We sell kits and spare axes to people who build small automation rigs, and they keep asking us for a ready-built axis to carry a light tool.
Please design a belt-driven linear actuator with a flat tool carriage, sold complete with its motor.

1. Volume: 300 a year, built to order.
2. Stroke: 332 mm. It carries a 2 kg tool with the axis level. The tool's weight may sit up to 50 mm to one side of the carriage's middle.
3. Speed: 333 mm/s unloaded. Push: 11 N while moving and 34 N peak at standstill.
4. It returns to a position within 0.5 mm.
5. Room: 650 mm long, 150 mm wide and 60 mm high, everything included. Mass: 1.3 kg at most, without the tool.
6. Tools bolt on with M5 screws on a 10 mm grid. Customers' frames take M5 screws from below or low on the side, at places along the length that differ from frame to frame.
7. The customer supplies the stepper driver (24 V DC, 1.25 A a phase, 8 microsteps), the home switch and the stop button. The carriage must stay on the axis if the control overruns.
8. A fingertip must not reach the turning parts at the ends.
9. Use is indoors and dry, at 10 to 35 °C, for up to eight hours a day. Customers must be able to retension and service it with hand tools.
10. Build cost: aim for under 100 US dollars, motor included.

We are a small machine-building firm with milling, turning, sawing, sheet-metal work, welding and 3D printing. Moulders, foundries, extruders, platers and the usual catalogue suppliers are within reach.

---

**What the loads come to**

The forces are small. The tool weighs 20 N and I allow 0.19 kg for the carriage, so the guide carries 22 N. The wheels will bear on the sides of a 20 mm wide rail, about 9.25 mm either side of the middle. With the tool 50 mm off centre, the loaded side takes 20 × 59.25 / 18.5 = 64 N, plus 1 N of carriage. That is about 33 N a wheel, and the other side pulls up.

The 11 N push accelerates 2.19 kg at 5 m/s² before friction, so full speed takes about 11 mm. Room, mass and cost will shape this axis more than strength does.

**One extrusion as beam, track and belt duct**

A profiled ball rail on a beam is the obvious guide. A 12 mm one weighs about 0.65 kg a metre. Over 510 mm, and with the wheels left out, it adds about a quarter of a kilogram and a costly bought part.

I choose a stock 20 x 40 V-slot extrusion in 6063-T6, standing on edge, with wheels in its upper side slots. Its section is about 300 mm², so 510 mm weighs 300 × 510 × 0.0027 = 0.41 kg. The bottom slot stays free over its whole length for the customer's M5 tee nuts. So do the lower side slots, except where the end plates half cover one of them.

The length adds up as 332 of stroke, 88 of carriage and, at each end, 40 for an end plate and 5 for its bumper: 510 mm. Pulling the idler plate out about 2 mm to tension the belt then gives the clearance at the stops.

**Where the belt comes back**

A belt that returns under the rail needs pulleys of about 43 mm pitch diameter to span its 40 mm height. The motor's 0.33 N m then gives only 15 N, one full step becomes 0.68 mm, and the belt takes the mounting face.

Instead, the belt returns through the rail's hollow middle. The motor axis lies on the line of the upper side slots, 30 mm up. A 20-tooth, 3 mm pitch pulley has a pitch radius of 60 / 2π = 9.55 mm. Its upper run leaves at the top slot and its lower run enters the cavity. One turn moves the carriage 60 mm, so a full step is 0.3 mm and a microstep 0.0375 mm.

The slot's throat is 6.2 mm wide. The pulley lets the belt wander 0.5 mm a side, so a 5 mm belt sweeps 6.0 mm and passes with 0.1 mm a side to spare. The tolerances of rail, belt and pulley have yet to be added up against that. A 6 mm belt with the same play would rub.

**Motor size and attitude**

At 1.25 A, a NEMA 17 stepper rated 0.44 N m at 1.68 A holds 0.44 × 1.25 / 1.68 = 0.33 N m, or 34 N at the belt. Moving at 11 N takes 0.105 N m at 333 rpm. A common NEMA 23 weighs about 0.7 kg against 0.28 kg and takes the axis to 1.5 kg.

Stood upright, the motor's 39 mm body and 24 mm shaft make 63 mm, over the height limit. It therefore lies across the rail behind its plate, within the carriage's width.

**Belt tension against the motor's bearing**

Each run is set to 12 N. At 11 N of thrust the slacker run loses up to 10.5 N near the motor, which leaves it 1.5 N. The rail shrinks more than the glass cords in the cold, so the tension left at 10 °C has to be worked out. The shaft sees 24 N at rest and about 34 N with the carriage at the motor end, 13 mm from the flange.

The motor allows 28 N at 20 mm. With bearings 28 mm apart, that is about 32 N at 13 mm, so the end of the stroke is slightly over. A 34 N push at standstill there is well over: the short run can gain about 32.5 N while the long one loses 1.5 N, so the shaft sees 24 + 31 = 55 N. The motor must therefore have torque to spare for friction at 1.25 A, and a shaft rated at 13 mm for its full push: 55 N, plus 0.9 N for each newton above 34. Its mass and price have to be worked out, and bearing life is to be tested. More tension would make the overload permanent.

**Carriage and wheels**

The gantry plate is 6061-T6, 88 x 127 x 3 mm, laser-cut, tapped and anodised. Four acetal tyres, 23.9 mm across, each run on two 625 bearings. Two stand on plain 6 mm spacers. The other two stand on eccentrics with 0.7 mm throw, which take up the play by spanner.

The plate's holes lie on a 10 mm grid, 7 along by 11 across, and the wheels take four of the 77. No nut fits in the 2.5 mm between plate and rail, so the 21 holes over the rail and its edges are tapped M5, with nearly four turns of thread. The other 52 tool holes are 5.2 mm. Only the two eccentrics get 7.2 mm, which would need washers under tool screws.

The plate's weakest row of holes leaves 42 mm of width. The tool acts 30 mm outside that row and the rail's reaction 10.75 mm inside it, so the bending is 20 × 30 + 65 × 10.75 = 1,300 N mm, or 1,300 / 63 = 21 MPa. Even three times that at a hole's edge, 63 MPa, is below the 95 MPa or so that 6061-T6 bears in fatigue.

Each belt end goes over the plate's edge, down through a slot and back underneath, tooth in tooth, under two cable ties. This needs no clamp parts.

**Ends that hold, stop and tension**

Two laser-cut 3 mm plates lie on the rail's far face, each held by two M5 screws in tee nuts. At 3 N m a screw clamps with about 3 / (0.2 × 0.005) = 3,000 N. Friction then holds some 900 N against at most 68 N at the idler.

The plates stand in the carriage's way, so they are also the hard stops. Bare, their edges would meet the carriage's over 3 x 3 mm, which is hard on a finger and on the belt. Each edge therefore wears a 9 mm piece of rubber U-profile above the rail, 10 mm wide, with 5 mm of rubber in front of the metal. A blow only pushes it further on, so one M3 screw, through its outer leg into a tapped hole in the plate, is enough to keep it in place. The idler plate slides outward along the slot to tension the belt, which saves a separate tensioner. The stroke ends 1 mm short of the motor plate's bumper and at least 0.5 mm short of the idler plate's.

The idler is a smooth, flanged acetal shell on two 625 bearings. A 3 mm standoff puts its groove on the rail's middle plane.

**Covers without a mould**

A mould at 3,000 dollars adds 10 dollars to each axis in the first year, and there are two covers. I print both in ASA, which softens only near 100 °C; whether that is enough beside a stepper that runs all day is to be tested. Each has walls round its end plate and a key in the rail's V, so one screw holds it. The idler plate slides inside its cover, which stays on during retensioning.

**Bought parts and wiring**

The motor, pulley, belt, bearings, spacers, eccentrics, rubber profile and fasteners are all catalogue items. The motor does not travel, so its cable stays still. The driver's lead plugs into a socket on the motor's side that faces along the rail.

**Order of assembly and service**

1. Press the bearings into the tyres and the idler, with the shims and the spacer loose between them. Build the carriage.
2. Roll the carriage onto the rail, set the eccentrics and slide in six tee nuts.
3. Screw the motor to its plate. Push the pulley against a 5.6 mm forked gauge, which puts its teeth on the rail's middle plane, and tighten both set screws. Bolt the idler to its plate. Push a bumper onto each plate's edge and drive its screw, with threadlocker, until the head just beds in the rubber.
4. Fit both end plates, the idler's loosely. Thread, fold and tie the belt.
5. Pull the idler's bolt outward with 24 N on a spring balance and tighten the plate.
6. Fit the covers, stick the level-use label on the drive cover and run the full stroke.

**Check against the brief**

- Stroke 332 mm: met.
- 2 kg, 50 mm off centre: stresses are low; stiffness and wheel preload to be tested.
- 333 mm/s and 11 N moving: to be tested, since torque falls with speed.
- 34 N at standstill: not met within this motor's rating; to be tested with the next. On paper this one has under 1% to spare, one belt run can go slack, and near the motor the shaft is loaded beyond its rating.
- Return within 0.5 mm: to be tested.
- Room: met, at 595 x 127 x 52.5 mm.
- Mass: about 1.1 kg by estimate with this motor, which leaves 0.2 kg for a heavier one; to be weighed.
- M5 tool grid: met at 73 of the 77 places; the wheels hold the other four. Over the rail, tool screws have only 2.5 mm below the plate, so they may reach at most 5 mm below the tool face. Round the wheel bolts the wheels turn 7 mm below the plate, so screws there may reach at most 9 mm.
- Frame screws: met from below and, by the slots 10 mm up, low on the side. Brackets on the side must stay under 15.5 mm high where the wheel bolts pass.
- Driver: met with this motor, which takes 1.25 A, below its 1.68 A rating. The next must be rated for 1.25 A or more. The home switch has no mount in the model yet; its place and what trips it must be settled.
- Overrun: to be tested at full speed. The plates stand in the carriage's way, with rubber bumpers to soften the blow. Check belt tension after a crash at speed.
- Fingertips: met at the pulleys, where the opening above the rail is 4 mm high. ISO 13857 asks for 2 mm of depth behind a slot up to 4 mm, and the idler's flange is 7 mm in. A higher slot needs 10 mm, so the cover's drawing must make 4 mm the maximum. The gap between carriage and end plates can still pinch. That stays open: the buyer must be asked whether customers will guard it. The bumpers make the plates' edges softer and broader above the rail only. Beside it the edges stay bare, and the far wheels come within about 9 mm of them, which can pinch a finger too. The pinch is to be measured at full speed in both places.
- Indoor use and hand-tool service: met by layout, with hex keys, 8 and 10 mm spanners and a spring balance; motor and cover temperature over a full day, and wear of tyres and belt, to be tested.
- Cost: not costed, so the target stays open; parts and labour must be priced with the next motor before release. Stock extrusion, wheels in place of a ball rail, printed covers and flat plates serve it.

Other trade-offs: there is no brake, so an upright carriage falls when power goes. With its tool the carriage also weighs 22 N, twice the 11 N moving push, so the axis is sold for level use only, and a label in the drive cover's round recess says so. There is no encoder, so lost steps go unseen. The covers stand up to 7 mm above the tool face, so a tool that overhangs the carriage lengthwise needs a spacer. On the face itself the wheel bolts' heads stand up 1.5 mm and the belt folds 2.4 mm, so a wide tool needs a spacer or relief there too.

The model that follows doesn't have the stronger motor yet, and that holds up release. Its parts list also leaves out the level-use label, which must be ordered as well.

design.py (build123d, millimetres) builds the pieces and their assembly, and ends with product, the parts list, where each made piece names the folder of its shop programs. Its other words: bodies: what moves as one, the first standing still; joins: how the copies of a body hold; joints: a tree, each at 0 in the pose drawn; stops: copies that meet at the end of a range; couples: gears, screws, belts and cables; cables: drawn only; order: each copy with the way it comes from, and how far; show: about six seconds of the product at work; stands: false if it is held, hung or bolted down; mounted: what a wall, door or bench holds; in_place: wound, tied or threaded where it sits; carries: the load of its use; yearly: how many are made in a year; spec: the ratings, loads, sizes and flows of such a product; drives: what moves each axis; tools: tool points with their payload. Part 1 of 2:

FILE: design.py
"""Belt-driven linear actuator: 20 x 40 V-slot rail, large gantry plate, NEMA 17 stepper."""
import math

from build123d import *


# Rail: V-slot 20 x 40, standing on edge
RAIL_LENGTH = 510
RAIL_WIDTH = 20
RAIL_HEIGHT = 40
RAIL_CORNER = 1.5
SLOT_MOUTH = 9.2
SLOT_THROAT = 6.2
SLOT_LIP = 1.8
SLOT_CHAMBER = 11
SLOT_DEPTH = 6.1
SLOT_FILLET = 0.4
RAIL_RIB = 1.5
CORE_HOLE = 4.2  # tapping size for M5
RAIL_END = RAIL_LENGTH / 2
RAIL_FACE = RAIL_WIDTH / 2
SLOT_Z = RAIL_HEIGHT - RAIL_FACE  # the upper side slots: wheels, end plates, covers and motor axis

# Fasteners and bearings. M5 in metal: 3 N m; motor screws and set screws: 0.6 N m with threadlocker;
# cover screws: 0.4 N m on a washer, locked by a nylon patch, as liquid threadlocker cracks ASA
M3, M3_PITCH, M3_CLEAR = 3, 0.5, 3.4
M5, M5_PITCH, M5_CLEAR = 5, 0.8, 5.5
M5_CLOSE, M5_CUT = 5.1, 5.2  # drilled or reamed, and laser-cut
LOW_HEAD_D, LOW_HEAD_H = 9, 1.5
AXLE_BOLT = 30  # passes right through the lock nut's ring
SLOT_SCREW = 8
MOTOR_SCREW = 6
SET_SCREW = 8
TEE_NUT_LENGTH, TEE_NUT_BODY, TEE_NUT_NOSE = 10, 3.6, 0.8
WASHER_D, WASHER_BORE, WASHER_T = 10, 5.3, 1  # ISO 7089, M5
BEARING_BORE, BEARING_D, BEARING_W = 5, 16, 5  # 625-2RS
BEARING_INNER_D, BEARING_SEAL_D, BEARING_SEAL_SET = 8.5, 12.6, 0.3
BEARING_SEAT = 15.91  # 625 outer ring pressed into acetal
BEARING_RIB_D = 10.6  # the rib parts the two bearings, and keeps their spacer within 0.3 of the axis for the bolt's tip to find
RIB_PLAY = 0.05  # the rib is thinner than the spacer, so the bolt loads the inner rings only
SHIM_D, SHIM_T = 10, 1
LEAD_IN = 0.3

# Wheels and their spacers
WHEEL_D, WHEEL_W = 23.9, 10.3
WHEEL_X, WHEEL_Y = 30, 20
WHEEL_STACK = 2 * BEARING_W + SHIM_T
WHEEL_PRELOAD = 0.06  # the eccentrics press each tyre this far into its V
WHEEL_TREAD = SLOT_MOUTH - 2 * (WHEEL_D / 2 + RAIL_FACE - WHEEL_Y - WHEEL_PRELOAD)  # flanks on the slot's 90 degree V
WHEEL_SIDE_D = WHEEL_D - (WHEEL_W - WHEEL_TREAD)
SPACER_D, SPACER_H = 10, 6  # stock M5 spacers
# A spanner on the eccentrics moves the near wheels across the rail; bolt and lock nut then clamp the setting
ECCENTRIC_AF, ECCENTRIC_THROW = 10, 0.7  # the stock eccentric of V-slot wheels
ECCENTRIC_COLLAR_D, ECCENTRIC_COLLAR_H = 7.15, 2.5
ECCENTRIC_NOSE_D, ECCENTRIC_NOSE_H = 9, 1

# Gantry plate
PLATE_T = 3
GANTRY_X, GANTRY_Y, GANTRY_CORNER = 88, 127, 3
GANTRY_Z = SLOT_Z + WHEEL_STACK / 2 + SHIM_T + SPACER_H
GANTRY_ROWS = {y: (0, 10, 20, 30) for y in range(0, 60, 10)}  # the tool grid; the wheels take four of its places
ECCENTRIC_HOLE = 7.2
BELT_SLOT = (9.5, 2.8)
BELT_SLOT_X = 37.7
CARRIAGE_X = -8

# End plates: hard stops beyond the stroke; the idler's is pulled outward along the slot to tension the belt, and clamped by its two screws
END_PLATE_H, END_PLATE_CORNER = 40, 4
END_PLATE_LAP = 40
END_HOLE_COLUMNS, END_HOLE_ROWS = (10, 30), (-10, 0, 10)  # from the plate's origin
MOTOR_REACH, MOTOR_PLATE_REACH = 21.5, 42.5  # beyond the rail's end
IDLER_REACH, IDLER_PLATE_REACH = 18, 31
IDLER_PULL = 2  # the idler plate's place with the belt taut: 1.5 when the belt is tied, 4.5 at most
PILOT_HOLE = 22.2  # NEMA 17 pilot
# Bumpers: rubber U-profile on the end plates' edges, above the rail, where the gantry plate meets them.
# One motor screw holds each, turned until its head just beds in the rubber
BUMPER_NOSE, BUMPER_GRIP, BUMPER_W, BUMPER_LENGTH = 5, 10, 10, 9
BUMPER_RISE = (RAIL_HEIGHT - SLOT_Z + END_PLATE_H / 2) / 2  # from the line of the upper slots
PLATE_BACK = RAIL_FACE + PLATE_T
PLATE_ORIGINS = (-RAIL_END, RAIL_END + IDLER_PULL)
HARD_STOPS = [x - math.copysign(END_PLATE_LAP + BUMPER_NOSE + GANTRY_X / 2, x) for x in PLATE_ORIGINS]  # the carriage's middle when it meets a bumper
TRAVEL = RAIL_LENGTH - 2 * (END_PLATE_LAP + BUMPER_NOSE) - GANTRY_X
OVERTRAVEL = IDLER_PULL / 2  # from each end of the stroke to its stop

# Motor: NEMA 17 flange, pilot and shaft
MOTOR_SQUARE, MOTOR_HOLES, MOTOR_THREAD_DEPTH = 42, 31, 4.5
MOTOR_CAP, MOTOR_STACK = 11, 17
MOTOR_LENGTH = 2 * MOTOR_CAP + MOTOR_STACK
CAP_CORNER, STACK_CORNER, CAP_LIP = 4, 7, 1.2
PILOT_D, PILOT_H = 22, 2
SHAFT_D, SHAFT_LENGTH, FLAT_LENGTH, FLAT_ACROSS = 5, 24, 15, 4.5
ROTOR_D, ROTOR_TEETH, ROTOR_MAGNET, AIR_GAP = 22, 50, 2, 0.05
POLES, POLE_W, POLE_TEETH, SHOE_R, YOKE_R = 8, 4, 6, 12.8, 18
COIL_R, COIL_T, COIL_DEPTH = 13, 2.4, 4
CAP_FLOOR, CAP_BOSS_D, MOTOR_BEARING_SET = 3.5, 19, 3
TIE_SCREW, TIE_SCREW_SINK = 30, 2.5
SOCKET_W, SOCKET_H, SOCKET_DEPTH, SOCKET_OUT, BOARD_T = 16, 4.5, 7, 5, 1  # JST PH, six ways
MOTOR_X = -RAIL_END - MOTOR_REACH

# Belt: 3GT, open. Pulley and idler guide it within 0.5 a side; both upper runs rise from there toward the carriage, out of the slot's throat.
# Tension: 12 N a run keeps both taut at the rated thrust, and puts 24 N on the motor's shaft 13 from the flange; it is rated for 28 N at 20.
BELT_PITCH, BELT_W = 3, 5
BELT_TOOTH_H, BELT_BACK, BELT_CORD = 1.14, 1.26, 0.38  # 3GT
TOOTH_TIP_R, TOOTH_FLANK_R, TOOTH_FLANK_OFFSET, TOOTH_ROOT_R = 0.85, 1.52, 0.61, 0.25  # 3GT
BELT_T = BELT_TOOTH_H + BELT_BACK
BELT_MESHED = BELT_TOOTH_H + 2 * BELT_BACK
FOLD_LENGTH, FOLD_LEAD = 14, 34  # beyond the gantry plate's edge
TIE_W, TIE_T, TIE_PLACES = 2.5, 1, (6.5, 11.5)
TIE_HEAD = (4.5, 4.5, 4.2)

# Drive pulley: a stock 3GT pulley of 20 teeth, 60 mm a turn
PULLEY_TEETH = 20
FEED = PULLEY_TEETH * BELT_PITCH
PULLEY_PITCH_R = FEED / (2 * math.pi)
PULLEY_FACE, HUB_D, HUB_LENGTH = BELT_W + 1, 22, 7
GROOVE_PLAY = 0.04  # round the belt's tooth
FLANGE_T, FLANGE_FLARE = 1, 0.4
PULLEY_GAUGE = 5.6  # a forked gauge between motor plate and flange rim sets the teeth on the rail's middle plane
PULLEY_Y = RAIL_FACE - PULLEY_GAUGE - FLANGE_FLARE - FLANGE_T - PULLEY_FACE / 2
SET_SCREW_Z = (PULLEY_FACE + HUB_LENGTH) / 2
SET_SCREW_ANGLES = (0, 90)

# Idler
IDLER_D, IDLER_FLANGE_D = 18, 22
IDLER_SPACER_H, IDLER_STANDOFF_H = 4, 3  # between the bearings, and behind them: the groove lies on the rail's middle plane
IDLER_W = 2 * BEARING_W + IDLER_SPACER_H
IDLER_FLANGE_T = (IDLER_W - PULLEY_FACE) / 2
IDLER_PITCH_R = IDLER_D / 2 + BELT_TOOTH_H + BELT_CORD
IDLER_X = PLATE_ORIGINS[1] + IDLER_REACH
IDLER_Y = RAIL_FACE - IDLER_STANDOFF_H - IDLER_W / 2

# Covers: one print each, in one colour
COVER_FACE, COVER_DEPTH, COVER_CORNER, COVER_EDGE = 3, 22.4, 2, 0.4
COVER_PLAY = 0.3  # round the end plate's edge
COVER_REST_W, COVER_REST_LAP, COVER_REST_GAP = 6, 2, 0.4  # two ribs that land on the end plate when the cover is pushed
COVER_FILLET = 1  # least inside radius
DRIVE_COVER_LENGTH, DRIVE_COVER_H, DRIVE_COVER_CORNER = 47, 45, 6
IDLER_COVER_LENGTH, IDLER_COVER_H, IDLER_COVER_GAP = 36.5, 44, 1.5
COVER_WINDOW = 28  # clears the taut belt with the carriage at its stop
TAB_LENGTH, TAB_H, TAB_CORNER = 13, 19, 1.5
KEY_DEPTH = 0.8  # a key behind the tab seats in the slot's V and backs the screw; it stays 0.2 off the tee nut
DISC_D, DISC_DEPTH = 30, 0.4
HUB_POCKET_DEPTH, SHAFT_POCKET_D, SHAFT_POCKET_DEPTH = 1.2, 8, 2

ON_BASE = (Align.CENTER, Align.CENTER, Align.MIN)
UNDER_TOP = (Align.CENTER, Align.CENTER, Align.MAX)


def both_sides(half):
    """A polygon's corners from those of its right half."""
    return [*half, *[(-x, y) for x, y in reversed(half)]]


def ring(outside, bore, height):
    with BuildPart() as part:
        with BuildSketch():
            Circle(outside / 2)
            Circle(bore / 2, mode=Mode.SUBTRACT)
        extrude(amount=height)
    return part.part


# ---------------------------------------------------------------- rail and plates

def rail_section():
    rib = RAIL_RIB / math.sqrt(2)
    floor, lip = RAIL_FACE - SLOT_DEPTH, RAIL_FACE - SLOT_LIP
    vee = (SLOT_MOUTH - SLOT_THROAT) / 2
    with BuildSketch() as slot:
        Polygon(*both_sides([(floor - rib, floor), (SLOT_CHAMBER / 2, SLOT_CHAMBER / 2 + rib), (SLOT_CHAMBER / 2, lip), (SLOT_THROAT / 2, lip),
                             (SLOT_THROAT / 2, RAIL_FACE - vee), (SLOT_MOUTH / 2 + 1, RAIL_FACE + 1)]), align=None)
        fillet([v for v in slot.vertices() if v.Y < lip + 0.1 and abs(abs(v.X) - SLOT_THROAT / 2) > 0.01], SLOT_FILLET)
    with BuildSketch() as cavity:
        web = RAIL_FACE - SLOT_CHAMBER / 2 - SLOT_LIP
        upper = [(lip, web), (RAIL_FACE - web - rib, web), (floor - rib, SLOT_DEPTH)]
        Polygon(*both_sides([*[(x, -y) for x, y in reversed(upper)], *upper]), align=None)
        fillet(cavity.vertices(), SLOT_FILLET)
    with BuildSketch() as section:
        RectangleRounded(RAIL_WIDTH, RAIL_HEIGHT, RAIL_CORNER)
        for way in (1, -1):
            with Locations((0, way * RAIL_FACE)):
                Circle(CORE_HOLE / 2, mode=Mode.SUBTRACT)
                for angle in (90, -90, 90 - 90 * way):
                    add(slot.sketch, rotation=angle, mode=Mode.SUBTRACT)
        add(cavity.sketch, mode=Mode.SUBTRACT)  # the belt returns through it
    return section.sketch


def make_rail():
    section = rail_section()
    with BuildPart() as rail:
        with BuildSketch(Plane.YZ):
            add(section)
        extrude(amount=RAIL_END, both=True)
    return rail.part


def gantry_holes():
    """(x, y, diameter). The near wheels' holes take eccentric collars. Holes over the rail and its edges are tapped M5:
    cut at 4.2, and drawn at the thread's diameter like the other threads here."""
    places = sorted({(i * x, j * y) for y, row in GANTRY_ROWS.items() for x in row for i in (1, -1) for j in (1, -1)})
    return [(x, y, M5 if abs(y) <= RAIL_FACE else ECCENTRIC_HOLE if (abs(x), y) == (WHEEL_X, -WHEEL_Y) else M5_CLOSE if (abs(x), y) == (WHEEL_X, WHEEL_Y) else M5_CUT)
            for x, y in places]


def wheel_holes():
    """(x, y, diameter, z of the mouth): the four reamed holes. Bolts enter from above, eccentric collars from below."""
    return [(x, y, d, PLATE_T if d == M5_CLOSE else 0) for x, y, d in gantry_holes() if (abs(x), abs(y)) == (WHEEL_X, WHEEL_Y)]


def gantry_slots():
    """(x, y, length, width), all across the rail."""
    return [(way * BELT_SLOT_X, y, *BELT_SLOT) for way in (-1, 1) for y in (-WHEEL_Y, 0, WHEEL_Y)]


def make_gantry_plate():
    with BuildPart() as plate:
        with BuildSketch():
            RectangleRounded(GANTRY_X, GANTRY_Y, GANTRY_CORNER)
            for size in (M5, M5_CLOSE, M5_CUT, ECCENTRIC_HOLE):
                with Locations(*[(x, y) for x, y, d in gantry_holes() if d == size]):
                    Circle(size / 2, mode=Mode.SUBTRACT)
            for x, y, length, width in gantry_slots():
                with Locations((x, y)):
                    SlotOverall(length, width, rotation=90, mode=Mode.SUBTRACT)
        extrude(amount=PLATE_T)
        mouths = [Vector(x, y, z) for x, y, _, z in wheel_holes()]
        chamfer([edge for edge in plate.edges().filter_by(GeomType.CIRCLE) if edge.arc_center in mouths], LEAD_IN)
    return plate.part


def rail_holes(outward):
    return [(-outward * x, y, M5_CUT) for x in END_HOLE_COLUMNS for y in END_HOLE_ROWS]


def bumper_hole(outward):
    """Tapped M3, under the middle of the bumper's leg."""
    return -outward * (END_PLATE_LAP - BUMPER_GRIP / 2), BUMPER_RISE, M3


def motor_plate_holes():
    """NEMA 17 face: pilot, and four M3 on a 31 square."""
    screws = [(-MOTOR_REACH + i * MOTOR_HOLES / 2, j * MOTOR_HOLES / 2, M3_CLEAR) for i in (-1, 1) for j in (-1, 1)]
    return [*screws, (-MOTOR_REACH, 0, PILOT_HOLE), *rail_holes(-1), bumper_hole(-1)]


def idler_plate_holes():
    return [*rail_holes(1), (IDLER_REACH, 0, M5_CUT), bumper_hole(1)]


def end_plate(outward, reach, holes):
    """Origin: on the line of the upper slot, END_PLATE_LAP from the edge that stops the carriage."""
    with BuildPart() as plate:
        with BuildSketch():
            with Locations((outward * (reach - END_PLATE_LAP) / 2, 0)):
                RectangleRounded(reach + END_PLATE_LAP, END_PLATE_H, END_PLATE_CORNER)
            for x, y, d in holes:
                with Locations((x, y)):
                    Circle(d / 2, mode=Mode.SUBTRACT)
        extrude(amount=PLATE_T)
    return plate.part


def make_motor_plate():
    return end_plate(-1, MOTOR_PLATE_REACH, motor_plate_holes())


def make_idler_plate():
    return end_plate(1, IDLER_PLATE_REACH, idler_plate_holes())


# ---------------------------------------------------------------- turned pieces

def bearing_shell(outside, width, spacer):
    """A ring with a 625 seat in each side of a rib. outside: (r, z) from the middle plane to the side."""
    seat, rib = BEARING_SEAT / 2, spacer - RIB_PLAY
    half = [*outside, (seat + LEAD_IN, width / 2), (seat, width / 2 - LEAD_IN), (seat, rib / 2), (BEARING_RIB_D / 2, rib / 2)]
    with BuildPart() as shell:
        with BuildSketch(Plane.XZ):
            Polygon(*half, *[(r, -z) for r, z in reversed(half)], align=None)
        revolve(axis=Axis.Z)
    return shell.part


def make_wheel_tyre():
    return bearing_shell([(WHEEL_D / 2, WHEEL_TREAD / 2), (WHEEL_SIDE_D / 2, WHEEL_W / 2)], WHEEL_W, SHIM_T)


def make_idler_shell():
    inside = IDLER_W / 2 - IDLER_FLANGE_T
    flange = IDLER_FLANGE_D / 2
    outside = [(IDLER_D / 2, inside), (flange - LEAD_IN, inside), (flange, inside + LEAD_IN), (flange, IDLER_W / 2 - LEAD_IN), (flange - LEAD_IN, IDLER_W / 2)]
    return bearing_shell(outside, IDLER_W, IDLER_SPACER_H)


# ---------------------------------------------------------------- spacers and pulley (bought)

def bush(outside, height):
    with BuildPart() as part:
        Cylinder(outside / 2, height, align=ON_BASE)
        Hole(M5_CLOSE / 2)
        chamfer(part.edges().filter_by(GeomType.CIRCLE), LEAD_IN)
    return part.part


def make_plain_spacer():
    return bush(SPACER_D, SPACER_H)


def make_idler_spacer():
    return bush(SPACER_D, IDLER_SPACER_H)


def make_idler_standoff():
    return bush(SPACER_D, IDLER_STANDOFF_H)


def make_eccentric_spacer():
    """Origin: on the collar's axis, in the face that bears on the gantry plate."""
    with BuildPart() as spacer:
        with BuildSketch():
            RegularPolygon(ECCENTRIC_AF / 2, 6, major_radius=False)
        extrude(amount=ECCENTRIC_NOSE_H - SPACER_H)
        Cylinder(ECCENTRIC_NOSE_D / 2, SPACER_H, align=UNDER_TOP)
        Cylinder(ECCENTRIC_COLLAR_D / 2, ECCENTRIC_COLLAR_H, align=ON_BASE)
        chamfer(spacer.edges().sort_by(Axis.Z)[-1], LEAD_IN)
        with Locations((ECCENTRIC_THROW, 0)):
            Hole(M5_CLOSE / 2)
    return spacer.part


def tooth_outline(play=0):
    """The 3GT tooth as (along the belt, depth under the cords): root fillet, flank, tip, flank and root fillet. With play: the pulley's groove."""
    flank, radius, back = Vector(-TOOTH_FLANK_OFFSET, BELT_CORD), TOOTH_FLANK_R + play, Vector(0, -1)
    root = flank + Vector(math.sqrt(radius * (radius + 2 * TOOTH_ROOT_R)), TOOTH_ROOT_R)
    to_root, to_tip = (root - flank).normalized(), Vector(TOOTH_FLANK_OFFSET, BELT_TOOTH_H - TOOTH_TIP_R).normalized()
    half = [root + back * TOOTH_ROOT_R, root + (back - to_root).normalized() * TOOTH_ROOT_R,
            flank + to_root * radius, flank + (to_root + to_tip).normalized() * radius, flank + to_tip * radius]
    return [*[(-p.X, p.Y) for p in half], (0, BELT_CORD + BELT_TOOTH_H + play), *[(p.X, p.Y) for p in reversed(half)]]


def arcs(points):
    """A chain of arcs, each through three of the points."""
    return [Edge.make_three_point_arc(*points[k:k + 3]) for k in range(0, len(points) - 2, 2)]


def make_drive_pulley():
    """Origin: the middle of the teeth; the hub lies toward +z. Its pressed-on flange is drawn in one with it."""
    face, hub, bore, rim = PULLEY_FACE / 2, PULLEY_FACE / 2 + HUB_LENGTH, SHAFT_D / 2, HUB_D / 2
    back, groove = -face - FLANGE_T, [*tooth_outline(GROOVE_PLAY), (BELT_PITCH / 2, BELT_CORD)]
    outline = [Vector(PULLEY_PITCH_R - depth, 0).rotate(Axis.Z, (k * BELT_PITCH + along) * 360 / FEED) for k in range(PULLEY_TEETH) for along, depth in groove]
    teeth = Face(Wire(arcs([*outline, outline[0]])))
    with BuildPart() as pulley:
        extrude(teeth, amount=face, both=True)
        with BuildSketch(Plane.XZ):
            Polygon((0, face), (PULLEY_PITCH_R, face), (rim, face + FLANGE_FLARE), (rim, hub - LEAD_IN), (rim - LEAD_IN, hub), (0, hub), align=None)
            Polygon((0, back), (PULLEY_PITCH_R, back), (rim, back - FLANGE_FLARE), (rim, -face - FLANGE_FLARE), (PULLEY_PITCH_R, -face), (0, -face), align=None)
        revolve(axis=Axis.Z)
        Hole(bore)
        chamfer([edge for edge in pulley.edges().filter_by(GeomType.CIRCLE) if math.isclose(edge.radius, bore)], LEAD_IN)
        for angle in SET_SCREW_ANGLES:
            with Locations(Pos(0, 0, SET_SCREW_Z) * Rot(0, 0, angle) * Rot(0, 90, 0)):
                Cylinder(M3 / 2, HUB_D, align=ON_BASE, mode=Mode.SUBTRACT)
    return pulley.part


# ---------------------------------------------------------------- covers

def cover_outline(outward, length, height, corner, inset):
    with BuildSketch() as outline:
        with Locations((outward * length / 2, 0)):
            Rectangle(length - 2 * inset, height - 2 * inset)
        fillet([v for v in outline.vertices() if abs(v.X) > length / 2], max(corner - inset, COVER_FILLET))
        fillet([v for v in outline.vertices() if abs(v.X) < length / 4], max(COVER_CORNER - inset, COVER_FILLET))
    return outline.sketch


def cover(outward, length, height, corner, axle):
    """Origin: the cover's inner end, on the rail's near face and the line of the slot. The walls embrace the end plate, so one screw holds it."""
    wall = (height - END_PLATE_H) / 2 - COVER_PLAY
    outside, inside = cover_outline(outward, length, height, corner, 0), cover_outline(outward, length, height, corner, wall)
    with BuildPart() as shell:
        with BuildSketch() as face:
            add(outside)
            RectangleRounded(2 * TAB_LENGTH, TAB_H, TAB_CORNER)
            fillet([v for v in face.vertices() if abs(v.X) < COVER_FILLET and abs(v.Y) < TAB_H / 2 + COVER_FILLET], COVER_FILLET)
        extrude(amount=COVER_FACE)
        chamfer(shell.faces().sort_by(Axis.Z)[-1].edges(), COVER_EDGE)
        with BuildSketch(Plane.YZ):
            Polygon(*both_sides([(SLOT_MOUTH / 2 - KEY_DEPTH, -KEY_DEPTH), (SLOT_MOUTH / 2, 0)]), align=None)
        extrude(amount=-outward * TAB_LENGTH)
        with Locations((-outward * TAB_LENGTH / 2, 0, COVER_FACE)):
            Hole(M5_CLEAR / 2)
        with BuildSketch():
            add(outside)
            add(inside, mode=Mode.SUBTRACT)
            Rectangle(4 * wall, COVER_WINDOW, mode=Mode.SUBTRACT)  # both runs of the belt
        extrude(amount=-COVER_DEPTH)
        with Locations((0, 0, COVER_REST_GAP - RAIL_WIDTH)):  # the end plate's way out
            Box(length / 2, height - 2 * wall, COVER_DEPTH, align=UNDER_TOP, mode=Mode.SUBTRACT)
        rest = wall + COVER_PLAY + COVER_REST_LAP
        with Locations((outward * axle, 0, 0)), GridLocations(0, height - rest, 1, 2):
            Box(COVER_REST_W, rest, RAIL_WIDTH - COVER_REST_GAP, align=UNDER_TOP)
    return shell.part


def make_drive_cover():
    shell = cover(-1, DRIVE_COVER_LENGTH, DRIVE_COVER_H, DRIVE_COVER_CORNER, MOTOR_REACH)
    with BuildPart() as part:
        add(shell)
        with Locations((-MOTOR_REACH, 0, 0)):
            Cylinder(DISC_D / 2, HUB_POCKET_DEPTH, align=ON_BASE, mode=Mode.SUBTRACT)
            Cylinder(SHAFT_POCKET_D / 2, SHAFT_POCKET_DEPTH, align=ON_BASE, mode=Mode.SUBTRACT)
        with Locations((-MOTOR_REACH, 0, COVER_FACE)):
            Cylinder(DISC_D / 2, DISC_DEPTH, align=UNDER_TOP, mode=Mode.SUBTRACT)
    return part.part


def make_idler_cover():
    """The idler plate slides inside it, so it stays on when the belt is tensioned again."""
    return cover(1, IDLER_COVER_LENGTH, IDLER_COVER_H, COVER_CORNER, IDLER_REACH)


# ---------------------------------------------------------------- belt and ties (bought)

# One open belt, drawn in three lengths that meet end to end in full section: the length round pulley and idler, and the two ends that
# travel with the carriage. Its upper runs are drawn low and bend up to the folds, where a taut belt rises in one line

def belt_band(path, phase):
    """The side view of a length of belt. path(lift): the line that lies lift behind the cords, with the teeth on its left; phase: a tooth's place on it."""
    cords, tooth = path(0), tooth_outline()

    def point(along, depth):
        return cords @ (along / cords.length) + (cords % (along / cords.length)).rotate(Axis.Z, 90) * depth

    first, last = math.ceil((tooth[-1][0] - phase) / BELT_PITCH), math.floor((cords.length - tooth[-1][0] - phase) / BELT_PITCH)
    teeth = [[point(phase + k * BELT_PITCH + along, depth) for along, depth in tooth] for k in range(first, last + 1)]
    back = path(BELT_BACK - BELT_CORD)
    corners = [back @ 0, point(0, BELT_CORD), point(cords.length, BELT_CORD), back @ 1]
    lands = zip([corners[1], *[points[-1] for points in teeth]], [*[points[0] for points in teeth], corners[2]])
    lines = [Edge.make_line(a, b) for a, b in (corners[:2], *lands, corners[2:])]
    return Face(Wire([*back.edges(), *lines, *[arc for points in teeth for arc in arcs(points)]]))


def belt_path(lift):
    """From one end's lead round the pulley, through the rail and round the idler to the other's. Origin: the motor's axis."""
    span, reach = Vector(IDLER_X - MOTOR_X, 0), GANTRY_X / 2 + FOLD_LEAD
    start, end = (Vector(CARRIAGE_X - MOTOR_X + way * reach, IDLER_PITCH_R) for way in (-1, 1))
    near, far, along, up = PULLEY_PITCH_R + lift, IDLER_PITCH_R + lift, Vector(1, 0), Vector(0, 1)
    top = start.normalized().rotate(Axis.Z, math.degrees(math.acos(PULLEY_PITCH_R / start.length)))
    down = along.rotate(Axis.Z, -90 - math.degrees(math.asin((far - near) / span.length)))
    with BuildLine() as path:
        Line(start + up * lift, top * near)
        ThreePointArc(top * near, -along * near, down * near)
        Line(down * near, span + down * far)
        ThreePointArc(span + down * far, span + along * far, span + up * far)
        Line(span + up * far, end + up * lift)
    return path.wire()


def make_belt():
    cords = belt_path(0)
    side = belt_band(belt_path, cords.param_at_point((-PULLEY_PITCH_R, 0, 0)) * cords.length)
    with BuildPart() as belt:
        extrude(side, amount=BELT_W, dir=(0, 0, 1), clean=False)
    return belt.part


def lead_path(lift):
    """Two arcs from the upper run to the fold. Origin: the lower edge of the gantry plate."""
    low = Vector(FOLD_LEAD, SLOT_Z + IDLER_PITCH_R - GANTRY_Z)
    high = Vector(FOLD_LENGTH, (PLATE_T + BELT_MESHED) / 2 - BELT_BACK + BELT_CORD)
    up = Vector(0, lift)
    middle = (low + high) / 2 + up.rotate(Axis.Z, -2 * math.degrees(math.atan((high.Y - low.Y) / (low.X - high.X))))
    with BuildLine() as path:
        first = TangentArc(low + up, middle, tangent=(-1, 0))
        TangentArc(middle, high + up, tangent=first % 1)
    return path.wire()


def make_belt_end():
    """Up from the run, over the plate's edge, down through the slot and back, tooth in tooth. Origin: the lower edge of the gantry plate."""
    bar = BELT_SLOT_X + BELT_SLOT[1] / 2 - GANTRY_X / 2
    upper, lower = (PLATE_T + BELT_MESHED) / 2, (PLATE_T - BELT_MESHED) / 2
    closed, space = TIE_PLACES[0] - TIE_W, BELT_PITCH - 2 * TOOTH_TIP_R
    lead = belt_band(lead_path, BELT_PITCH / 2)
    with BuildPart() as end:
        with BuildSketch(Plane.XZ) as side:
            Polygon((bar - BELT_T, -BELT_T), (0.5, -BELT_T), (closed, lower), (FOLD_LENGTH, lower), (FOLD_LENGTH, upper), (closed, upper),
                    (0.5, PLATE_T + BELT_T), (bar - BELT_T, PLATE_T + BELT_T), align=None)
            fillet([v for v in side.vertices() if v.X < 1], BELT_T)
            Polygon((bar, 0), (0, 0), (BELT_PITCH, PLATE_T / 2), (0, PLATE_T), (bar, PLATE_T), align=None, mode=Mode.SUBTRACT)
            with Locations((bar / 2, PLATE_T / 2)), GridLocations(BELT_PITCH, 0, 2, 1):
                Rectangle(space, PLATE_T + 2 * BELT_TOOTH_H, mode=Mode.SUBTRACT)
            add(lead)
        extrude(amount=BELT_W / 2, both=True)
    return end.part


def make_cable_tie():
    """Drawn tight, its tail cut flush."""
    with BuildPart() as tie:
        with BuildSketch(Plane.YZ):
            RectangleRounded(BELT_W + 2 * TIE_T, BELT_MESHED + 2 * TIE_T, 1.5 * TIE_T)
            Rectangle(BELT_W, BELT_MESHED, mode=Mode.SUBTRACT)
        extrude(amount=TIE_W / 2, both=True)
        with BuildSketch(Plane.XY.offset(BELT_MESHED / 2)):
            RectangleRounded(*TIE_HEAD[:2], 0.8)
        extrude(amount=TIE_HEAD[2])
        fillet(tie.faces().sort_by(Axis.Z)[-1].edges(), 0.5)
    return tie.part


# ---------------------------------------------------------------- motor (bought)
# Origin of its parts: the middle of the mounting face; the shaft points to +z.

def motor_outline(corner):
    with BuildSketch() as outline:
        Rectangle(MOTOR_SQUARE, MOTOR_SQUARE)
        chamfer(outline.vertices(), corner)
        fillet(outline.vertices(), 2)
    return outline.sketch


def motor_cap(face, inward):
    """A die-cast cap with its outer face at z = face, hollow toward the stack."""
    outline, across = motor_outline(CAP_CORNER), (MOTOR_SQUARE - STACK_CORNER) * math.sqrt(2)
    base = Plane((0, 0, face), x_dir=(1, 0, 0), z_dir=(0, 0, inward))
    with BuildPart() as cap:
        with BuildSketch(base):
            add(outline)
        extrude(amount=MOTOR_CAP)
        chamfer(cap.faces().sort_by(Axis.Z)[0 if inward > 0 else -1].edges(), 0.4)
        with BuildSketch(base.offset(MOTOR_CAP)):  # lips that centre the stack's corners
            add(outline)
            Rectangle(across, across, rotation=45, mode=Mode.SUBTRACT)
        extrude(amount=CAP_LIP)
        with BuildSketch(base.offset(CAP_FLOOR)):
            Circle(YOKE_R)
        extrude(amount=MOTOR_CAP, mode=Mode.SUBTRACT)
        with BuildSketch(base.offset(CAP_FLOOR)):
            Circle(CAP_BOSS_D / 2)
        extrude(amount=MOTOR_BEARING_SET + BEARING_W - CAP_FLOOR)
        with BuildSketch(base.offset(MOTOR_BEARING_SET)):
            Circle(BEARING_D / 2)
        extrude(amount=BEARING_W, mode=Mode.SUBTRACT)
        with BuildSketch(base):
            Circle(BEARING_INNER_D / 2)
            with GridLocations(MOTOR_HOLES, MOTOR_HOLES, 2, 2):
                Circle((M3 if inward < 0 else M3_CLEAR) / 2)
        extrude(amount=MOTOR_CAP, mode=Mode.SUBTRACT)
    return cap.part


def make_motor_front_cap():
    body, pilot = motor_cap(0, -1), ring(PILOT_D, BEARING_INNER_D, PILOT_H)
    with BuildPart() as cap:
        add(body)
        add(pilot)
        chamfer(cap.faces().sort_by(Axis.Z)[-1].outer_wire().edges(), LEAD_IN)
    return cap.part


def make_motor_rear_cap():
    # The four long screws that clamp the stack are drawn in one with this cap
    body = motor_cap(-MOTOR_LENGTH, 1)
    tie_screw = screw(M3, TIE_SCREW, [(2.75, 0), (2.75, 1.2), (2.4, 1.9), (1.6, 2.3)], 2, 1.3)
    with BuildPart() as cap:
        add(body)
        with Locations((0, 0, -MOTOR_LENGTH)), GridLocations(MOTOR_HOLES, MOTOR_HOLES, 2, 2):
            Cylinder(M3, TIE_SCREW_SINK, align=ON_BASE, mode=Mode.SUBTRACT)
        with Locations((MOTOR_SQUARE / 2, 0, CAP_FLOOR - MOTOR_LENGTH)):
            Box(2 * SOCKET_DEPTH, SOCKET_W, BOARD_T + SOCKET_H, align=ON_BASE, mode=Mode.SUBTRACT)
        with Locations((0, 0, TIE_SCREW_SINK - MOTOR_LENGTH)), GridLocations(MOTOR_HOLES, MOTOR_HOLES, 2, 2):
            add(tie_screw, rotation=(180, 0, 0))
    return cap.part


def make_motor_stator():
    outline = motor_outline(STACK_CORNER)
    bore = ROTOR_D / 2 + AIR_GAP
    with BuildPart() as stator:
        with BuildSketch(Plane.XY.offset(-MOTOR_CAP)):
            add(outline)
            Circle(YOKE_R, mode=Mode.SUBTRACT)
            with PolarLocations(0, POLES // 2, angular_range=180):
                Rectangle(2 * YOKE_R + 1, POLE_W)
            Circle(SHOE_R)
            Circle(bore, mode=Mode.SUBTRACT)
            with PolarLocations((bore + SHOE_R) / 2, POLES, 180 / POLES):
                Rectangle(2.4, 1.2, mode=Mode.SUBTRACT)
            for k in range(POLE_TEETH - 1):
                with PolarLocations(bore, POLES, (k + 1 - POLE_TEETH / 2) * 360 / ROTOR_TEETH):
                    Rectangle(1.2, 0.7, mode=Mode.SUBTRACT)
            with GridLocations(MOTOR_HOLES, MOTOR_HOLES, 2, 2):
                Circle(M3_CLEAR / 2, mode=Mode.SUBTRACT)
        extrude(amount=-MOTOR_STACK)
    return stator.part


def make_motor_winding():
    """Eight coils, and the ring of link wires behind them."""
    with BuildPart() as coil:
        with BuildSketch(Plane((COIL_R, 0, -MOTOR_LENGTH / 2), x_dir=(0, 1, 0), z_dir=(1, 0, 0))):
            RectangleRounded(POLE_W + 2 * COIL_T, MOTOR_STACK + 2 * COIL_T, COIL_T)
            Rectangle(POLE_W, MOTOR_STACK, mode=Mode.SUBTRACT)
        extrude(amount=COIL_DEPTH)
    with BuildPart() as winding:
        with PolarLocations(0, POLES):
            add(coil.part)
        with BuildSketch(Plane.XY.offset(-MOTOR_CAP - MOTOR_STACK - 0.4)):
            Circle(COIL_R + COIL_DEPTH - 0.2)
            Circle(COIL_R + COIL_DEPTH - 1, mode=Mode.SUBTRACT)
        extrude(amount=-0.8)
    return winding.part


def make_motor_bearing():
    body = ring(BEARING_D, BEARING_BORE, BEARING_W)
    seal = ring(BEARING_SEAL_D, BEARING_INNER_D, BEARING_SEAL_SET)
    with BuildPart() as part:
        add(body)
        with Locations((0, 0, 0), (0, 0, BEARING_W - BEARING_SEAL_SET)):
            add(seal, mode=Mode.SUBTRACT)
    return part.part


def make_motor_rotor():
    middle, between = -MOTOR_LENGTH / 2, MOTOR_LENGTH - 2 * (MOTOR_BEARING_SET + BEARING_W)
    with BuildPart() as rotor:
        with Locations((0, 0, SHAFT_LENGTH)):
            Cylinder(SHAFT_D / 2, SHAFT_LENGTH + MOTOR_LENGTH - 1, align=UNDER_TOP)
        chamfer(rotor.edges().filter_by(GeomType.CIRCLE), LEAD_IN)
        with Locations((FLAT_ACROSS, 0, SHAFT_LENGTH)):
            Box(SHAFT_D, SHAFT_D, FLAT_LENGTH, align=UNDER_TOP, mode=Mode.SUBTRACT)
        with Locations((0, 0, middle)):
            Cylinder(BEARING_INNER_D / 2 - 0.5, between)
            Cylinder(ROTOR_D / 2 - 1.5, ROTOR_MAGNET)
        for way in (1, -1):  # two cups, half a tooth apart
            with BuildSketch(Plane.XY.offset(middle + way * ROTOR_MAGNET / 2)):
                Circle(ROTOR_D / 2)
                with PolarLocations(ROTOR_D / 2, ROTOR_TEETH, way * 90 / ROTOR_TEETH):
                    Rectangle(1.2, 0.8, mode=Mode.SUBTRACT)
            extrude(amount=way * (MOTOR_STACK - ROTOR_MAGNET) / 2)
    return rotor.part


def make_motor_board():
    with BuildPart() as board:
        with BuildSketch(Plane.XY.offset(CAP_FLOOR - MOTOR_LENGTH)):
            with Locations((CAP_BOSS_D / 2 + 1, 0)):
                Rectangle(MOTOR_SQUARE / 2 + SOCKET_OUT - CAP_BOSS_D / 2 - 1, SOCKET_W, align=(Align.MIN, Align.CENTER))
        extrude(amount=BOARD_T)
    return board.part


def make_motor_socket():
    mouth = Plane((MOTOR_SQUARE / 2 + SOCKET_OUT, 0, CAP_FLOOR + BOARD_T + SOCKET_H / 2 - MOTOR_LENGTH), x_dir=(0, 1, 0), z_dir=(1, 0, 0))
    with BuildPart() as socket:
        with BuildSketch(mouth):
            Rectangle(SOCKET_W, SOCKET_H)
        extrude(amount=-SOCKET_DEPTH)
        with BuildSketch(mouth):
            Rectangle(SOCKET_W - 3, SOCKET_H - 1.2)
            with Locations((0, SOCKET_H / 2)):  # the plug's key
                Rectangle(SOCKET_W / 2, 2)
            with GridLocations(2, 0, 6, 1):
                Rectangle(0.5, 0.5, mode=Mode.SUBTRACT)
        extrude(amount=2 - SOCKET_DEPTH, mode=Mode.SUBTRACT)
    return socket.part


# ---------------------------------------------------------------- standard parts (bought)

def make_bearing_inner():
    return ring(BEARING_INNER_D, BEARING_BORE, BEARING_W)


def make_bearing_outer():
    body = ring(BEARING_D, BEARING_INNER_D + 0.1, BEARING_W)
    with BuildPart() as outer:
        add(body)
        with Locations((0, 0, 0), (0, 0, BEARING_W)):
            Cylinder(BEARING_SEAL_D / 2, 2 * BEARING_SEAL_SET, mode=Mode.SUBTRACT)
    return outer.part


def make_bumper():
    """A piece of U-profile. Origin: the middle of the end plate's edge; the nose points to +x."""
    with BuildPart() as bumper:
        with BuildSketch():
            with Locations(((BUMPER_NOSE - BUMPER_GRIP) / 2, 0)):
                Rectangle(BUMPER_NOSE + BUMPER_GRIP, BUMPER_W)
            with Locations((-BUMPER_GRIP / 2, 0)):
                Rectangle(BUMPER_GRIP, PLATE_T, mode=Mode.SUBTRACT)
        extrude(amount=BUMPER_LENGTH / 2, both=True)
        with Locations(Pos(-BUMPER_GRIP / 2, 0, 0) * Rot(-90, 0, 0)):  # the outer leg's screw hole
            Cylinder(M3_CLEAR / 2, BUMPER_W, align=ON_BASE, mode=Mode.SUBTRACT)
    return bumper.part


def make_shim():
    return ring(SHIM_D, M5_CLOSE, SHIM_T)


def make_cover_washer():
    return ring(WASHER_D, WASHER_BORE, WASHER_T)


def screw(d, length, head, key, key_depth):
    """head: its outline (r, z) in four points from the rim of the bearing face to the top; an arc runs through the last three."""
    top = head[-1][1]
    with BuildPart() as part:
        with BuildSketch(Plane.XZ):
            with BuildLine():
                Polyline(head[-1], (0, top), (0, -length), (0.38 * d, -length), (d / 2, 0.12 * d - length), (d / 2, 0), head[0], head[1])
                ThreePointArc(*head[1:])
            make_face()
        revolve(axis=Axis.Z)
        with BuildSketch(Plane.XY.offset(top)):
            RegularPolygon(key / 2, 6, major_radius=False)
        extrude(amount=-key_depth, mode=Mode.SUBTRACT)
    return part.part


def low_head_screw(length):
    r = LOW_HEAD_D / 2
    return screw(M5, length, [(r, 0), (r, LOW_HEAD_H - 0.5), (r - 0.15, LOW_HEAD_H - 0.15), (r - 0.5, LOW_HEAD_H)], 3, 2.3)


def make_axle_bolt():
    return low_head_screw(AXLE_BOLT)


def make_plate_screw():
    return low_head_screw(SLOT_SCREW)


def make_cover_screw():
    return screw(M5, SLOT_SCREW, [(4.75, 0), (4.75, 0.4), (3.5, 1.85), (1.9, 2.75)], 3, 1.8)


def make_motor_screw():
    return screw(M3, MOTOR_SCREW, [(2.85, 0), (2.85, 0.25), (2.1, 1.1), (1.2, 1.65)], 2, 1.1)


def make_set_screw():
    with BuildPart() as part:
        Cylinder(M3 / 2, SET_SCREW, align=UNDER_TOP)
        chamfer(part.edges().sort_by(Axis.Z)[0], 0.35)
        with BuildSketch():
            RegularPolygon(0.75, 6, major_radius=False)
        extrude(amount=-2, mode=Mode.SUBTRACT)
    return part.part


def make_lock_nut():
    with BuildPart() as nut:
        with BuildSketch():
            RegularPolygon(4, 6, major_radius=False)
        extrude(amount=6.2)
        with BuildSketch(Plane.XZ):
            Polygon((M5 / 2, 0), (4, 0), (4.7, 0.5), (4.7, 4.2), (4, 4.7), (3.75, 4.7), (3.75, 5.6), (3.2, 6.2), (M5 / 2, 6.2), align=None)
        revolve(axis=Axis.Z, mode=Mode.INTERSECT)
    return nut.part


def make_tee_nut():
    """For a 20-series slot. Origin: the face that bears under the lips."""
    with BuildPart() as nut:
        with BuildSketch(Plane.YZ):
            Polygon(*both_sides([(3.1, -TEE_NUT_BODY), (4.9, -1.4), (4.9, 0), (2.95, 0), (2.95, TEE_NUT_NOSE)]), align=None)
        extrude(amount=TEE_NUT_LENGTH / 2, both=True)
        Hole(M5 / 2)
    return nut.part

# ---------------------------------------------------------------- places

TO_FRONT, TO_BACK, DOWN = Rot(90, 0, 0), Rot(-90, 0, 0), Rot(180, 0, 0)
MOTOR = Pos(MOTOR_X, PLATE_BACK, SLOT_Z) * TO_FRONT
PULLEY = Pos(MOTOR_X, PULLEY_Y, SLOT_Z) * TO_FRONT
IDLER = Pos(IDLER_X, IDLER_Y, SLOT_Z) * TO_FRONT
IDLER_PLATE_BACK = Pos(IDLER_X, PLATE_BACK, SLOT_Z) * TO_BACK
GANTRY = Pos(CARRIAGE_X, 0, GANTRY_Z)
MOTOR_CORNERS = [(i * MOTOR_HOLES / 2, j * MOTOR_HOLES / 2) for i in (-1, 1) for j in (-1, 1)]
SHAFT_UNDER_SCREWS = (FLAT_ACROSS - SHAFT_D / 2, SHAFT_D / 2)
WHEELS = [(CARRIAGE_X + way * WHEEL_X + throw, y) for y, throw in ((WHEEL_Y, 0), (-WHEEL_Y, ECCENTRIC_THROW)) for way in (-1, 1)]
BEARINGS = [*[Pos(x, y, SLOT_Z + z) for x, y in WHEELS for z in (SHIM_T / 2, -WHEEL_STACK / 2)],
            *[IDLER * Pos(0, 0, z) for z in (IDLER_SPACER_H / 2, -IDLER_W / 2)]]
BELT_ENDS = [GANTRY * Rot(0, 0, angle) * Pos(GANTRY_X / 2, 0, 0) for angle in (180, 0)]
PLATE_SCREWS = [Pos(origin - math.copysign(x, origin), 0, SLOT_Z) * TO_BACK for origin in PLATE_ORIGINS for x in END_HOLE_COLUMNS]
BUMPERS = [Pos(x - math.copysign(END_PLATE_LAP, x), RAIL_FACE + PLATE_T / 2, SLOT_Z + BUMPER_RISE) * Rot(0, angle, 0)
           for x, angle in zip(PLATE_ORIGINS, (0, 180))]
BUMPER_SCREWS = [place * Pos(-BUMPER_GRIP / 2, BUMPER_W / 2, 0) * TO_BACK for place in BUMPERS]
COVER_ENDS = (-RAIL_END, RAIL_END + IDLER_COVER_GAP)
COVER_SCREWS = [Pos(x - math.copysign(TAB_LENGTH / 2, x), 0, SLOT_Z) * TO_FRONT for x in COVER_ENDS]

if __name__ == "__main__":
    tyre, plain_spacer, eccentric_spacer = make_wheel_tyre(), make_plain_spacer(), make_eccentric_spacer()
    inner, outer, shim, cover_washer = make_bearing_inner(), make_bearing_outer(), make_shim(), make_cover_washer()
    axle_bolt, lock_nut, tee_nut = make_axle_bolt(), make_lock_nut(), make_tee_nut()
    plate_screw, cover_screw, motor_screw, set_screw = make_plate_screw(), make_cover_screw(), make_motor_screw(), make_set_screw()
    belt_end, cable_tie, motor_bearing, bumper = make_belt_end(), make_cable_tie(), make_motor_bearing(), make_bumper()
    assembly = Compound(children=[
        Pos(0, 0, RAIL_HEIGHT / 2) * make_rail(),  # Rail-1
        Pos(PLATE_ORIGINS[0], PLATE_BACK, SLOT_Z) * TO_FRONT * make_motor_plate(),  # Motor plate-1
        Pos(PLATE_ORIGINS[1], PLATE_BACK, SLOT_Z) * TO_FRONT * make_idler_plate(),  # Idler plate-1
        *[place * bumper for place in BUMPERS],  # Bumper
        *[place * Pos(0, 0, PLATE_BACK) * plate_screw for place in PLATE_SCREWS],  # Plate screw
        *[place * Pos(0, 0, RAIL_FACE - SLOT_LIP) * tee_nut for place in PLATE_SCREWS + COVER_SCREWS],  # Tee nut
        Pos(COVER_ENDS[0], -RAIL_FACE, SLOT_Z) * TO_FRONT * make_drive_cover(),  # Drive cover-1
        Pos(COVER_ENDS[1], -RAIL_FACE, SLOT_Z) * TO_FRONT * make_idler_cover(),  # Idler cover-1
        *[place * Pos(0, 0, RAIL_FACE + COVER_FACE) * cover_washer for place in COVER_SCREWS],  # Cover washer
        *[place * Pos(0, 0, RAIL_FACE + COVER_FACE + WASHER_T) * cover_screw for place in COVER_SCREWS],  # Cover screw
        MOTOR * make_motor_front_cap(),  # Motor front cap-1
        MOTOR * make_motor_stator(),  # Motor stator-1
        MOTOR * make_motor_rear_cap(),  # Motor rear cap-1
        MOTOR * make_motor_rotor(),  # Motor rotor-1
        MOTOR * make_motor_board(),  # Motor board-1
        MOTOR * make_motor_socket(),  # Motor socket-1
        MOTOR * make_motor_winding(),  # Motor winding-1
        MOTOR * Pos(0, 0, -MOTOR_BEARING_SET - BEARING_W) * motor_bearing,  # Motor front bearing-1
        MOTOR * Pos(0, 0, MOTOR_BEARING_SET - MOTOR_LENGTH) * motor_bearing,  # Motor rear bearing-1
        *[place * motor_screw for place in [*[MOTOR * Pos(x, y, PLATE_T) for x, y in MOTOR_CORNERS], *BUMPER_SCREWS]],  # Motor screw
        PULLEY * make_drive_pulley(),  # Drive pulley-1
        *[PULLEY * Rot(0, 0, angle) * Pos(r + SET_SCREW, 0, SET_SCREW_Z) * Rot(0, 90, 0) * set_screw for angle, r in zip(SET_SCREW_ANGLES, SHAFT_UNDER_SCREWS)],  # Set screw
        GANTRY * make_gantry_plate(),  # Gantry plate-1
        *[Pos(x, y, GANTRY_Z + PLATE_T) * axle_bolt for x, y in WHEELS],  # Axle bolt
        *[Pos(x, y, GANTRY_Z) * DOWN * plain_spacer for x, y in WHEELS[:2]],  # Plain spacer
        *[Pos(x - ECCENTRIC_THROW, y, GANTRY_Z) * eccentric_spacer for x, y in WHEELS[2:]],  # Eccentric spacer
        *[Pos(x, y, SLOT_Z + z) * shim for z in (-SHIM_T / 2, WHEEL_STACK / 2) for x, y in WHEELS],  # Shim
        *[Pos(x, y, SLOT_Z) * tyre for x, y in WHEELS],  # Wheel tyre
        *[place * inner for place in BEARINGS],  # Bearing inner ring
        *[place * outer for place in BEARINGS],  # Bearing outer ring
        *[Pos(x, y, SLOT_Z - WHEEL_STACK / 2) * DOWN * lock_nut for x, y in WHEELS],  # Lock nut
        IDLER * make_idler_shell(),  # Idler shell-1
        IDLER * Pos(0, 0, -IDLER_SPACER_H / 2) * make_idler_spacer(),  # Idler spacer-1
        IDLER * Pos(0, 0, -IDLER_W / 2 - IDLER_STANDOFF_H) * make_idler_standoff(),  # Idler standoff-1
        IDLER * Pos(0, 0, IDLER_W / 2) * axle_bolt,  # Axle bolt-5
        IDLER_PLATE_BACK * shim,  # Shim-9
        IDLER_PLATE_BACK * Pos(0, 0, SHIM_T) * lock_nut,  # Lock nut-5
        PULLEY * Pos(0, 0, -BELT_W / 2) * make_belt(),  # Belt-1
        *[place * belt_end for place in BELT_ENDS],  # Belt end
        *[place * Pos(x, 0, PLATE_T / 2) * cable_tie for place in BELT_ENDS for x in TIE_PLACES],  # Cable tie
    ])


def copies(name, *numbers):
    return [f"{name}-{n}" for n in numbers]


def thread(male, d, pitch, start, end):
    return {"male": male, "d": d, "pitch": pitch, "from": list(start), "to": list(end)}


def bumper_thread(outward):
    x, y, d = bumper_hole(outward)
    return thread(False, d, M3_PITCH, (x, y, 0), (x, y, PLATE_T))


def put(names, way=None, travel=None):
    return {"put": names, **({"from": way, "travel": travel} if way else {})}


def stock_spacer(outside, height, grams):
    return {"bought": f"aluminium spacer for M5, {M5_CLOSE} x {outside} x {height:g}", "material": "aluminium", "finish": "aluminium", "grams": grams}


def bearing(n):
    return [f"Bearing inner ring-{n}", f"Bearing outer ring-{n}"]


def pressed_wheel(name, shell, spacer, first, axis):
    """A shell with its two bearings and the spacer between them."""
    back = [-v for v in axis]
    return {"group": name, "steps": [put([shell]), put(bearing(first), axis, 12), put([spacer], back, 12), put(bearing(first + 1), back, 12)]}


def motor_lead(coil_angle, pad_y, colour):
    """A winding's end, from the back of its coil round the bearing boss to a pad on the terminal board."""
    r, top, pad = COIL_R + COIL_DEPTH / 2, -MOTOR_CAP - MOTOR_STACK - COIL_T, CAP_FLOOR + BOARD_T - MOTOR_LENGTH
    spots = [(Vector(r, 0, top).rotate(Axis.Z, coil_angle), Vector(0, 0, -1))]
    if coil_angle:
        way = math.copysign(1, coil_angle)
        spots += [(Vector(r, 0, (top + pad) / 2).rotate(Axis.Z, way * a), Vector(0, -way, 0).rotate(Axis.Z, way * a)) for a in range(abs(coil_angle) - 12, 30, -20)]
    spots.append((Vector(r, pad_y, pad), Vector(0, 0, -1)))
    return {"d": 0.6, "finish": f"{colour} plastic",
            "through": [["frame", list((MOTOR * Pos(at)).position), list((TO_FRONT * Pos(way)).position)] for at, way in spots]}


UP, BELOW, FRONT, BACK, LEFT, RIGHT = [0, 0, 1], [0, 0, -1], [0, -1, 0], [0, 1, 0], [-1, 0, 0], [1, 0, 0]
STEPPER = "NEMA 17 stepper motor, bipolar, 1.8 deg, 1.68 A, 0.44 N m, 39 long"
BELT = f"timing belt 3GT, glass-corded neoprene, {BELT_W} wide, open"
ANODISED = "#222221 anodised"
WHEEL_NUMBERS = (1, 2, 3, 4)
MOTOR_COPIES = [f"Motor {part}-1" for part in ("front cap", "stator", "rear cap", "rotor", "winding", "front bearing", "rear bearing", "board", "socket")]
STOPS = [x - CARRIAGE_X for x in HARD_STOPS]
STROKE = [STOPS[0] + OVERTRAVEL, STOPS[0] + OVERTRAVEL + TRAVEL]

product = {
    "name": "Belt-driven linear actuator, 20 x 40 rail, large gantry plate, NEMA 17",
    "yearly": 300,
    "pieces": {
        "Rail": {"folder": "rail", "material": "aluminium 6063-T6", "finish": ANODISED},
        "Gantry plate": {"folder": "gantry_plate", "material": "aluminium 6061-T6", "finish": ANODISED,
                         "threads": [thread(False, M5, M5_PITCH, (x, y, PLATE_T), (x, y, 0)) for x, y, d in gantry_holes() if d == M5]},
        "Motor plate": {"folder": "motor_plate", "material": "aluminium 6061-T6", "finish": ANODISED, "threads": [bumper_thread(-1)]},
        "Idler plate": {"folder": "idler_plate", "material": "aluminium 6061-T6", "finish": ANODISED, "threads": [bumper_thread(1)]},
        "Drive cover": {"folder": "drive_cover", "material": "ASA", "finish": "#ee5f0a plastic"},
        "Idler cover": {"folder": "idler_cover", "material": "ASA", "finish": "#ee5f0a plastic"},
        "Wheel tyre": {"folder": "wheel_tyre", "material": "acetal (POM)", "finish": "black plastic"},
        "Idler shell": {"folder": "idler_shell", "material": "acetal (POM)", "finish": "black plastic"},
        "Plain spacer": stock_spacer(SPACER_D, SPACER_H, 0.9),
        "Idler spacer": stock_spacer(SPACER_D, IDLER_SPACER_H, 0.6),
        "Idler standoff": stock_spacer(SPACER_D, IDLER_STANDOFF_H, 0.5),
        "Eccentric spacer": {"bought": f"eccentric spacer for V-slot wheels, {SPACER_H} high, {ECCENTRIC_AF} across flats", "material": "stainless steel",
                             "finish": "stainless steel", "grams": 3.3},
        "Drive pulley": {"bought": f"timing pulley 3GT, {PULLEY_TEETH} teeth, flanged, for a belt {BELT_W} wide, bore {SHAFT_D} H7", "material": "aluminium",
                         "finish": "aluminium", "grams": 11,
                         "threads": [thread(False, M3, M3_PITCH, *[Vector(d / 2, 0, SET_SCREW_Z).rotate(Axis.Z, angle) for d in (HUB_D, SHAFT_D)])
                                     for angle in SET_SCREW_ANGLES]},
        "Motor front cap": {"bought": STEPPER, "material": "aluminium", "finish": "#2b2a29 paint", "grams": 30,
                            "threads": [thread(False, M3, M3_PITCH, (x, y, 0), (x, y, -MOTOR_THREAD_DEPTH)) for x, y in MOTOR_CORNERS]},
        "Motor rear cap": {"bought": STEPPER, "material": "aluminium", "finish": "#2b2a29 paint", "grams": 35},
        "Motor stator": {"bought": STEPPER, "material": "steel", "finish": "#1c1c1b paint", "grams": 115},
        "Motor rotor": {"bought": STEPPER, "material": "steel", "finish": "steel", "grams": 54},
        "Motor winding": {"bought": STEPPER, "material": "copper", "finish": "copper", "grams": 32},
        "Motor front bearing": {"bought": STEPPER, "material": "steel", "finish": "steel", "grams": 5},
        "Motor rear bearing": {"bought": STEPPER, "material": "steel", "finish": "steel", "grams": 5},
        "Motor board": {"bought": STEPPER, "material": "FR4", "finish": "green plastic", "grams": 0.5},
        "Motor socket": {"bought": STEPPER, "material": "PA6", "finish": "white plastic", "grams": 0.5},
        "Belt": {"bought": BELT + ", 1.2 m, trimmed after tying", "material": "rubber", "finish": "black rubber", "grams": 12},
        "Belt end": {"bought": BELT + ": an end of those 1.2 m, no item of its own", "material": "rubber", "finish": "black rubber", "grams": 0.8},
        "Cable tie": {"bought": "cable tie 100 x 2.5", "material": "PA6", "finish": "black plastic", "grams": 0.1},
        "Bumper": {"bought": f"rubber U-profile {BUMPER_W} x {BUMPER_NOSE + BUMPER_GRIP}, groove {PLATE_T} x {BUMPER_GRIP}, cut {BUMPER_LENGTH} long, one leg punched {M3_CLEAR}",
                   "material": "rubber", "finish": "black rubber", "grams": 1.4},
        "Bearing inner ring": {"bought": "BEARING 625"},
        "Bearing outer ring": {"bought": "BEARING 625"},
        "Shim": {"bought": "shim ring DIN 988 5 x 10 x 1", "material": "steel", "finish": "steel", "grams": 0.45},
        "Axle bolt": {"bought": f"low-head socket screw M5x{AXLE_BOLT}", "material": "steel", "finish": "blackened steel", "grams": 4.6,
                      "threads": [thread(True, M5, M5_PITCH, (0, 0, 0), (0, 0, -AXLE_BOLT))]},
        "Plate screw": {"bought": f"low-head socket screw M5x{SLOT_SCREW}", "material": "steel", "finish": "blackened steel", "grams": 1.8,
                        "threads": [thread(True, M5, M5_PITCH, (0, 0, 0), (0, 0, -SLOT_SCREW))]},
        "Tee nut": {"bought": "tee nut M5 for 20-series slot", "material": "steel", "finish": "blackened steel", "grams": 2.2,
                    "threads": [thread(False, M5, M5_PITCH, (0, 0, TEE_NUT_NOSE), (0, 0, -TEE_NUT_BODY))]},
        "Lock nut": {"bought": "ISO7040 M5"},
        "Cover washer": {"bought": "ISO7089 M5", "finish": "stainless steel"},
        "Cover screw": {"bought": f"ISO7380 M5x{SLOT_SCREW}", "finish": "stainless steel"},
        "Motor screw": {"bought": f"ISO7380 M3x{MOTOR_SCREW}"},
        "Set screw": {"bought": f"ISO4026 M3x{SET_SCREW}"},
    },
    "bodies": {
        "frame": ["Rail-1"],
        "carriage": ["Gantry plate-1", *copies("Axle bolt", *WHEEL_NUMBERS), *copies("Lock nut", *WHEEL_NUMBERS), *copies("Plain spacer", 1, 2),
                     *copies("Eccentric spacer", 1, 2), *copies("Shim", *range(1, 9)), *copies("Bearing inner ring", *range(1, 9)),
                     *copies("Belt end", 1, 2), *copies("Cable tie", 1, 2, 3, 4)],
        "rotor": ["Motor rotor-1", "Drive pulley-1", *copies("Set screw", 1, 2)],
        "idler": ["Idler shell-1", *copies("Bearing outer ring", 9, 10)],
        **{f"wheel {n}": [f"Wheel tyre-{n}", *copies("Bearing outer ring", 2 * n - 1, 2 * n)] for n in WHEEL_NUMBERS},
    },
    "joins": [
        *[[f"Bearing outer ring-{n}", f"Wheel tyre-{(n + 1) // 2}", "press"] for n in range(1, 9)],
        *[[f"Bearing outer ring-{n}", "Idler shell-1", "press"] for n in (9, 10)],

        *[[f"Belt end-{n}", "Gantry plate-1", "linked"] for n in (1, 2)],
        *[[f"Cable tie-{n}", f"Belt end-{(n + 1) // 2}", "tie"] for n in (1, 2, 3, 4)],
    ],
